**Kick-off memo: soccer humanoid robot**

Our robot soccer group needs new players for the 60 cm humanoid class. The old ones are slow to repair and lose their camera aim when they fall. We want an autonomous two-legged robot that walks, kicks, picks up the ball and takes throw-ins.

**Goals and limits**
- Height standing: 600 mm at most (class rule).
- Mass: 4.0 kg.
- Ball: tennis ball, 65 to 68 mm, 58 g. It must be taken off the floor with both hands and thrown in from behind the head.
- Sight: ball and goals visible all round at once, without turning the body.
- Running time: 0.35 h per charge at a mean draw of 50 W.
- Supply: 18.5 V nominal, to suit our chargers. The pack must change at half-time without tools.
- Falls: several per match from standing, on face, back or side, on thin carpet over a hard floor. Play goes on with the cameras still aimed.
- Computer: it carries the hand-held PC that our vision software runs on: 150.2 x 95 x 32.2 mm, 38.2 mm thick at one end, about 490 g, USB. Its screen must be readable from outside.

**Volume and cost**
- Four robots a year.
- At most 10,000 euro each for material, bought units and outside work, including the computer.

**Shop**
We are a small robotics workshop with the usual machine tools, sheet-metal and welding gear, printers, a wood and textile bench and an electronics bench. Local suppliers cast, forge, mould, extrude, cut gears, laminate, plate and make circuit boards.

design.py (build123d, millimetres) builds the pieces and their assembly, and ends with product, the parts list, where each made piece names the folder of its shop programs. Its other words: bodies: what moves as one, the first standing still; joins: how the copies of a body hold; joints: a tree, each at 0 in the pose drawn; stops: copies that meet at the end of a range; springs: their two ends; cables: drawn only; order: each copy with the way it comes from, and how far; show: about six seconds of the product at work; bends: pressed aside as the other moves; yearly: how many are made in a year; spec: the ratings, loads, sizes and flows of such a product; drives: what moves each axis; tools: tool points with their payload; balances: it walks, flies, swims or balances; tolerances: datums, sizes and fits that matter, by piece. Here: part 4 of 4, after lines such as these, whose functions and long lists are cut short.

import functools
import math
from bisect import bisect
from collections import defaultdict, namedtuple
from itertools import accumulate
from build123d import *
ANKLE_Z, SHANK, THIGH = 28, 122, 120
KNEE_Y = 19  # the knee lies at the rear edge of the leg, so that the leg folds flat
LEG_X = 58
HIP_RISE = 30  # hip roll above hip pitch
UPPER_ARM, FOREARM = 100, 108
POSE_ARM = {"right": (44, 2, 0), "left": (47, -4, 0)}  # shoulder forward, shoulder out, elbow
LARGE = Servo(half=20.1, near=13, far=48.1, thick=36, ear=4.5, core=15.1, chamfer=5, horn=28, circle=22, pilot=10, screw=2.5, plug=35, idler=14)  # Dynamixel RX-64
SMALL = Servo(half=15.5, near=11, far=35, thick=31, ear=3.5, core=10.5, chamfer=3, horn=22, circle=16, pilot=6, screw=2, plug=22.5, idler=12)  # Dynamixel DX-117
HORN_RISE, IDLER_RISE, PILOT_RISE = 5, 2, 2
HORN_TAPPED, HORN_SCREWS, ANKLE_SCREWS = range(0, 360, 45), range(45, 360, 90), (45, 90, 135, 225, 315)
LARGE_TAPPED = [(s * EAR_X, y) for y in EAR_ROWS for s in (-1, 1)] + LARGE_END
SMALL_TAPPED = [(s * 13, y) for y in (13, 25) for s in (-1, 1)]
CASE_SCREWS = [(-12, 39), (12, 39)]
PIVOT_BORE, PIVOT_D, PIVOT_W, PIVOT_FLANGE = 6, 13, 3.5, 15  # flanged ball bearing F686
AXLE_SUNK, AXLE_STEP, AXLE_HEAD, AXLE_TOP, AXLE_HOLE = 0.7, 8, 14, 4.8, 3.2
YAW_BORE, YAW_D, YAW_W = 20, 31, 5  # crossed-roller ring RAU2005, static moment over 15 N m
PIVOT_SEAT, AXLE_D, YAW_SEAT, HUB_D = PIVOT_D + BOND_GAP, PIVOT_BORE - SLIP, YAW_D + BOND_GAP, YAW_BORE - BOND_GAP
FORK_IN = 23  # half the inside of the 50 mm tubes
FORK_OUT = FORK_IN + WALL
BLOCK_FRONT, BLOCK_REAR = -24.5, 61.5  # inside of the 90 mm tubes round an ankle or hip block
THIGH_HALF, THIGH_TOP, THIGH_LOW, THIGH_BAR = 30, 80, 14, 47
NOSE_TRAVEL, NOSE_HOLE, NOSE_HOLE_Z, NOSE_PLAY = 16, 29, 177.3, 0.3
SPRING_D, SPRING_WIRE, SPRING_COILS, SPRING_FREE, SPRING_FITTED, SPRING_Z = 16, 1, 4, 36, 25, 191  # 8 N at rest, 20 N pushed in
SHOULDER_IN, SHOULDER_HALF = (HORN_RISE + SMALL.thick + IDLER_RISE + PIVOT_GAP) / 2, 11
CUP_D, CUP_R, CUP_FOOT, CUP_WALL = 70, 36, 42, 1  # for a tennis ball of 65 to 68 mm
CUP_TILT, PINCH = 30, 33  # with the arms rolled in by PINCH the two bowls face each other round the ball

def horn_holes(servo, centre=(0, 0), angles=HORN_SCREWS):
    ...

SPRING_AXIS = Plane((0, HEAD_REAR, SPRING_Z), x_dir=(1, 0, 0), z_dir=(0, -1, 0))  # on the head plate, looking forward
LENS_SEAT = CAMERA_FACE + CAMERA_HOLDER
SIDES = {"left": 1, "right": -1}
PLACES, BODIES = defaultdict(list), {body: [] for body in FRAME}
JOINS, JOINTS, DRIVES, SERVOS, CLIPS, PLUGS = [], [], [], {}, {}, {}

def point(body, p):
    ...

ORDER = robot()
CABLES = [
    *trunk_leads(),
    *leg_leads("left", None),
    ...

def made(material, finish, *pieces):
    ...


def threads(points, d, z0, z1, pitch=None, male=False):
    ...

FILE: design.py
def horn_threads(servo):
    return threads(horn_holes(servo, angles=HORN_TAPPED), servo.screw, 0, 0.3 - HORN_RISE)


def servo_unit(size, servo, name, holes, grams):
    back = -HORN_RISE - servo.thick
    case = threads(holes, servo.screw, -HORN_RISE, -HORN_RISE - 5) + threads(holes, servo.screw, back, back + 5) + threads([(0, 0)], 3, back - IDLER_RISE + AXLE_SUNK, back - IDLER_RISE + 9)
    if servo is LARGE:
        case += threads(CASE_SCREWS, 2, -HORN_RISE - 2, -HORN_RISE - 9)
    return {f"{size} servo": {"bought": name, "finish": "black plastic", "material": "PA6-GF30", "grams": grams[0], "threads": case},
            f"{size} horn": {"bought": name, "finish": "aluminium", "material": "aluminium 6061-T6", "grams": grams[1], "threads": horn_threads(servo)}}


def unit(name, **parts):
    return {piece.replace("_", " "): {"bought": name, "finish": finish, "material": material, "grams": grams} for piece, (finish, material, grams) in parts.items()}


PIECES = {
    # Stock: tubes 90 x 90 x 2 (slit for the feet), 120 x 50 x 2, 60 x 60 x 2, 50 x 50 x 2 and 35 x 35 x 1.5; channels 50 x 50 x 4, 50 x 50 x 3 and 45 x 45 x 2; angle 20 x 15 x 2.
    **made("aluminium 6061-T6", "black anodised", "Pelvis", "Waist fork", "Chest frame", "Hip fork", "Left thigh", "Right thigh", "Left shank", "Right shank", "Foot bracket", "Kick plate", "Shoulder fork", "Upper arm"),
    **made("aluminium 6061-T6", "black anodised", "Waist plate", "Yaw plate", "Left hip plate", "Right hip plate", "Hip bracket", "Ankle plate", "Ankle bracket", "Nose guide"),
    **made("aluminium 5052-H32", "black anodised", "Computer strap", "Neck", "Camera carrier", "Head plate", "Battery cradle", "Arm spacer"),
    **made("spring steel", "steel", "Nose spring"),
    **made("aluminium 6061-T6", "aluminium", "Yaw hub"),
    **made("stainless steel 303", "stainless steel", "Axle", "Hip axle", "Knee axle", "Axle foot"),
    **made("aluminium 7075-T6", "black anodised", "Sole", "Forearm"),
    **made("PETG", "clear", "Ball cup"),
    **made("PA12", "#1d1c1f plastic", "Head cover", "Chest cover", "Back cover", "Nose bracket", "Spring seat"),
    **made("leather", "#1d1c1f leather", "Left sleeve", "Right sleeve", "Front skirt", "Rear skirt", "Skirt patch", "Skirt tab"),  # synthetic leather
    **made("foam", "#2a2a2c foam", "Arm pad", "Computer pad", "Grip pad", "Chest pad", "Back pad", "Battery pad", "Battery buffer", "Battery guard", "Side pad", "Brow pad", "Front pad"),
    **made("foam", "#77766c foam", "Head pad", "Rear pad"),
    **made("foam", "white foam", "Smile"),
    **made("FR4", "green", "Controller board", "Tilt board"),
    **servo_unit("Large", LARGE, "servo Dynamixel RX-64, 18 V, 2.6 A at stall, 6.3 N m, 200:1, with potentiometer, driver and RS-485", LARGE_TAPPED, (108, 8)),
    **servo_unit("Small", SMALL, "servo Dynamixel DX-117, 16 V, 1.9 A at stall, 3.6 N m, 193:1, with potentiometer, driver and RS-485", SMALL_TAPPED, (62, 4)),
    **unit("idler horn with ball bearing, for the large servo", Idler_horn=("aluminium", "aluminium 6061-T6", 6), Idler_bush=("steel", "bearing steel 100Cr6", 1.5)),
    **unit("push-in cable bush for a 12 mm hole", Neck_bush=("black plastic", "PA6", 0.3)),
    **unit("push-in cable bush for a 22 mm hole", Waist_bush=("black plastic", "PA6", 0.5)),
    **unit("miniature self-clinching nut M2, for a 3.6 mm hole", Miniature_clinch_nut=("stainless steel", "stainless steel 303", 0.15)),
    **unit("large washer ISO 7093 M3, 3.2 x 9 x 0.8", Eyelet_washer=("stainless steel", "stainless steel 304", 0.35)),
    **unit("self-adhesive cable clip 19 x 8 x 6", Cable_clip=("black plastic", "PA6", 0.3)),
    **unit("plug Molex 5264, 4 poles, keyed, 3 A", Bus_plug=("#e6e4da plastic", "PA6", 0.4)),
    **{f"{kind} {part}": {"bought": f"{word} {name}", "finish": "#e6e4da plastic", "material": "PA6", "grams": grams} for part, word in (("socket", "board socket"), ("socket plug", "plug"))
       for kind, name, grams in (("Bus", "Molex 5267 / 5264, 4 poles, keyed, 3 A", 0.4), ("Twin", "JST PHD, 2 x 3 poles, keyed, 3 A", 0.35), ("Power", "XT60, keyed, 30 A, 60 A peak", 3.3), ("Switch", "JST PH, 2 poles, keyed", 0.15),
                                 ("Link", "JST PH, 4 poles, keyed", 0.25), ("Tilt", "JST PH, 6 poles, keyed", 0.35))},
    **unit("plug Molex PicoBlade, 5 poles at 1.25 mm, keyed", Camera_plug=("#e6e4da plastic", "PA6", 0.1)),
    **unit("angled USB A plug", Computer_plug=("black plastic", "PVC", 4)),
    **unit("flanged ball bearing F686, 6 x 13 x 3.5", Pivot_outer_ring=("steel", "bearing steel 100Cr6", 1.6), Pivot_inner_ring=("steel", "bearing steel 100Cr6", 0.6)),
    **unit("crossed-roller bearing RAU2005, 20 x 31 x 5", Yaw_outer_ring=("steel", "bearing steel 100Cr6", 8.5), Yaw_inner_ring=("steel", "bearing steel 100Cr6", 6.5)),
    **unit("lithium-polymer battery 5S 18.5 V 1.25 Ah 40C, with protection and thermistor", Battery=("#c9c9c4 plastic", "PVC", 175)),
    **unit("in-line holder with mini blade fuse 32 V 30 A", Pack_fuse=("black plastic", "PA6", 4)),
    **unit("hook-and-loop strap 20 mm", Battery_strap=("black fabric", "fabric", 2.5)),
    **unit("battery connector pair XT60, keyed, 30 A, 60 A peak", Battery_plug=("#9aa39c plastic", "PA6", 6.6)),
    **unit("snap-in rocker switch 19 x 13, 24 V 16 A", Power_switch=("black plastic", "PA6", 4)),
    **unit("hand-held PC Sony Vaio UX, 1.3 GHz, with solid-state disk, wireless LAN and its own battery", Computer=("#3a3c42 plastic", "ABS", 470), Screen=("#9db8d8 plastic", "glass", 16)),
    **unit("USB 2.0 hub for building in, 4 ports on 1.25 mm sockets, 5 V 0.3 W", USB_hub=("black plastic", "ABS", 9)),
    **unit("gyroscope module ADXRS300, 300 deg/s, 5 V 6 mA", Gyroscope=("#1f5a34 plastic", "FR4", 1)),
    **unit("USB board camera 752 x 480, 5 V 0.5 W, M12 mount", Camera=("black plastic", "FR4", 12)),
    **unit("fisheye lens M12 x 0.5, 26 mm rim", Nose_lens=("aluminium", "aluminium 6061-T6", 14), Nose_glass=("#0c1412 plastic", "glass", 3)),
    **unit("wide-angle lens M12 x 0.5", Side_lens=("black plastic", "glass", 4)),
    **unit("wiggle eye 18 mm", Eye_back=("white plastic", "PS", 0.3), Eye_pupil=("black plastic", "PS", 0.05), Eye_dome=("clear", "PS", 0.15)),
    # Every machine screw is set with medium thread lock.
    "Servo screw": {"bought": "ISO7380 M2.5x6", "finish": "stainless steel"},
    "Frame screw": {"bought": "ISO7380 M2.5x6", "finish": "blackened steel"},
    "Carrier screw": {"bought": "ISO7380 M2.5x8"},
    "Flush screw": {"bought": "ISO10642 M2.5x6", "finish": "blackened steel"},
    "Stud screw": {"bought": "ISO7380 M3x16", "finish": "blackened steel"},
    "Long stud screw": {"bought": "ISO7380 M3x20", "finish": "blackened steel"},
    "Clinch nut": {"bought": "CLINCH M3"},
    "Small clinch nut": {"bought": "CLINCH M2.5"},
    "Board standoff": {"bought": "STANDOFF M2.5x6"},
    "Nut": {"bought": "ISO4032 M2", "finish": "blackened steel"},
    "Stud washer": {"bought": "ISO7089 M3", "finish": "zinc steel"},
    "Small servo screw": {"bought": "ISO4762 M2x6"},
    "Arm screw": {"bought": "ISO4762 M2x5"},
    "Camera screw": {"bought": "ISO4762 M2x8"},
    "Nose camera screw": {"bought": "ISO4762 M2x10"},
    "Case screw": {"bought": "ISO4762 M2x6", "finish": "stainless steel"},
    "Yaw servo screw": {"bought": "ISO4762 M2x10", "finish": "stainless steel"},
    "Hub screw": {"bought": "ISO4762 M2x14"},
    "Shoulder screw": {"bought": "ISO4762 M2x35"},
    "Lid screw": {"bought": "ISO10642 M2x6", "finish": "blackened steel"},
    "Sole screw": {"bought": "ISO10642 M2x6", "finish": "blackened steel"},
    "Cradle screw": {"bought": "ISO10642 M2x6", "finish": "blackened steel"},
    "Axle screw": {"bought": "ISO10642 M3x12", "finish": "stainless steel"},
    "Long axle screw": {"bought": "ISO10642 M3x16", "finish": "stainless steel"},
    "Knee axle screw": {"bought": "ISO10642 M3x25", "finish": "stainless steel"},
    "Cover screw": {"bought": "TAPPING 2.9x9.5", "finish": "zinc steel"},
}
PIECES["Idler horn"]["threads"] = horn_threads(LARGE)
PIECES["Miniature clinch nut"]["threads"] = threads([(0, 0)], 2, -0.9, 1.5)
PIECES["Camera"]["threads"] = threads([(0, 0)], 12, LENS_SEAT, LENS_SEAT - 9, 0.5)
PIECES["Nose lens"]["threads"] = PIECES["Side lens"]["threads"] = threads([(0, 0)], 12, LENS_SEAT, LENS_SEAT - 7, 0.5, True)


def arms(pitch, spread, elbow):
    return {f"{side} {joint}": angle - drawn for side, pose in POSE_ARM.items() for joint, angle, drawn in zip(("shoulder pitch", "shoulder roll", "elbow"), (pitch, spread, elbow), pose)}


def stride(side, lift=0, swing=0, out=0, turn=0):
    angles = {"hip pitch": lift + swing, "knee": 2 * lift, "ankle pitch": lift - swing, "hip roll": out, "ankle roll": -out, "thigh yaw": turn}
    return {f"{side} {joint}": angle for joint, angle in angles.items()}


SHOW = [
    {"move": {**arms(90, -PINCH, 0), "trunk pitch": 45}, "seconds": 0.8},
    {"move": {**arms(142, -PINCH, 0), "trunk pitch": -10}, "seconds": 0.9},
    {"move": {**arms(75, -4, 0), "trunk pitch": 18}, "seconds": 0.4},
    {"move": {**arms(-5, 8, 70), **stride("left", 24, 0, 10, 16), "trunk pitch": 8, "trunk yaw": 20}, "seconds": 0.8},
    {"move": {**stride("left"), "trunk yaw": 0}, "seconds": 0.4},
    {"move": {**stride("right", 24, 0, 10, 16), "trunk yaw": -20}, "seconds": 0.5},
    {"move": {**stride("right", 34, -24), "trunk yaw": -12, "right shoulder pitch": 0, "left shoulder pitch": -70}, "seconds": 0.6},
    {"move": {**stride("right", 6, 27), "trunk yaw": 15, "right shoulder pitch": -70, "left shoulder pitch": 10}, "seconds": 0.3},
    {"move": {**stride("right", 20, 6), "trunk yaw": 0}, "seconds": 0.5},
    {"move": {drive["joint"]: 0 for drive in DRIVES}, "seconds": 0.7},
]


def fits(d, grade, *points):
    """The drawing's tolerance on round faces, each by a point on its axis."""
    return {"general": "ISO 2768-mK", "features": [{"at": list(p), "d": d, "size": grade, "ra": 0.8} for p in points]}

TOLERANCES = {
    "Pelvis": fits(PIVOT_SEAT, "H7", *((s * LEG_X, BLOCK_FRONT - 1, HIP_RISE) for s in (-1, 1))),
    **dict.fromkeys(("Waist fork", "Hip fork"), fits(PIVOT_SEAT, "H7", (-FORK_IN - 1, 0, 0))),
    **{f"{side.title()} thigh": fits(PIVOT_SEAT, "H7", (s * (THIGH_HALF - 1), KNEE_Y, 0)) for side, s in SIDES.items()},
    "Foot bracket": fits(PIVOT_SEAT, "H7", (0, BLOCK_FRONT - 1, 0)),
    "Shoulder fork": fits(PIVOT_SEAT, "H7", (0, -SHOULDER_IN - 1, 0)),
    "Yaw plate": fits(YAW_SEAT, "H7", (0, 0, YAW_W / 2)),
    "Yaw hub": fits(HUB_D, "h7", (0, 0, YAW_W / 2)),
    **{f"{side.title()} shank": fits(PIVOT_BORE, "H7", (s * (FORK_OUT - 1), KNEE_Y, SHANK)) for side, s in SIDES.items()},
    **dict.fromkeys(("Axle", "Hip axle", "Knee axle"), fits(AXLE_D, "h6", (0, 0, 0))),
}

product = {
    "name": "NimbRo KidSize soccer humanoid robot",
    "yearly": 4,
    "balances": True,
    "pieces": PIECES,
    "bodies": BODIES,
    "joins": JOINS,
    "joints": JOINTS,
    "drives": DRIVES,
    "stops": [{"joint": "nose", "at": at, "between": ["Nose bracket-1", stop]} for at, stop in ((0, "Nose guide-1"), (NOSE_TRAVEL, "Head plate-1"))],
    "springs": [{"copy": "Nose spring-1", "from": ["trunk", point("trunk", SPRING_AXIS.origin)], "to": ["nose", point("nose", SPRING_AXIS.offset(SPRING_FITTED).origin)]}],
    "tools": [{"on": f"Ball cup-{k + 1}", "at": point(f"{side} forearm", (s * (SHOULDER_IN - CUP_WALL), 0, -FOREARM)), "payload_kg": 0.058} for k, (side, s) in enumerate(SIDES.items())],
    # Rails
    #   18.5 V (21 V charged), 9 A with every servo at its rated torque, 44 A if all twenty stall: battery, 50 A > 30 A fuse on the pack, which passes 44 A for seconds > XT60 plug, 60 A peak
    #     > red lead, AWG 14 > XT60 inlet of the controller board > two MOSFETs of 1.4 milliohm; black lead back. The rocker switch on the right shoulder holds them on, and so cuts all drives.
    #   16 V, three times 5 A, 6.3 A peak: step-down converters on the controller board, each for three small servos, 5.7 A at stall; with a tired pack they follow its voltage.
    #   5 V, 0.1 A: regulator on the controller board, for its processor, bus driver and serial bridge, and for the tilt board.
    #   5 V, 0.5 A: the computer's own battery, through USB, for the hub and the three cameras.
    # Each servo holds its motor's bridge and its potentiometer; there are no brakes.
    # A large servo draws 0.5 A at rated torque and 2.6 A at stall, a small one 0.4 and 1.9 A; a stalled servo cuts out after seconds.
    # Each of the twenty has a fuse, a pair of 3 A contacts and a supply pair (AWG 22) of its own, so no contact carries more than 2.6 A. Only the RS-485 pair is chained:
    # a twin lead (a + b) runs to the plug of a, in which that pair is crimped twice, and goes on from there to b with the second supply pair, which passes the plug by.
    #   18.5 V, 3 A fuses; in each leg: hip roll + hip pitch; knee; ankle roll + ankle pitch; and trunk pitch
    #   16 V, 2.5 A fuses; in each arm: shoulder pitch; shoulder roll + elbow; from the third converter: trunk yaw + right thigh yaw; left thigh yaw
    # Sensors: gyroscopes and accelerometer > tilt lead > analogue inputs of the controller; cameras > USB leads > hub > computer.
    "cables": CABLES,
    "bends": [["Front skirt-1", other] for other in ("Left thigh-1", "Right thigh-1", "Chest cover-1")],
    "order": ORDER,
    "tolerances": TOLERANCES,
    "show": SHOW,
    "spec": {"grams": 4000, "volts": 18.5, "watts": 50, "run_hours": 0.35},
}
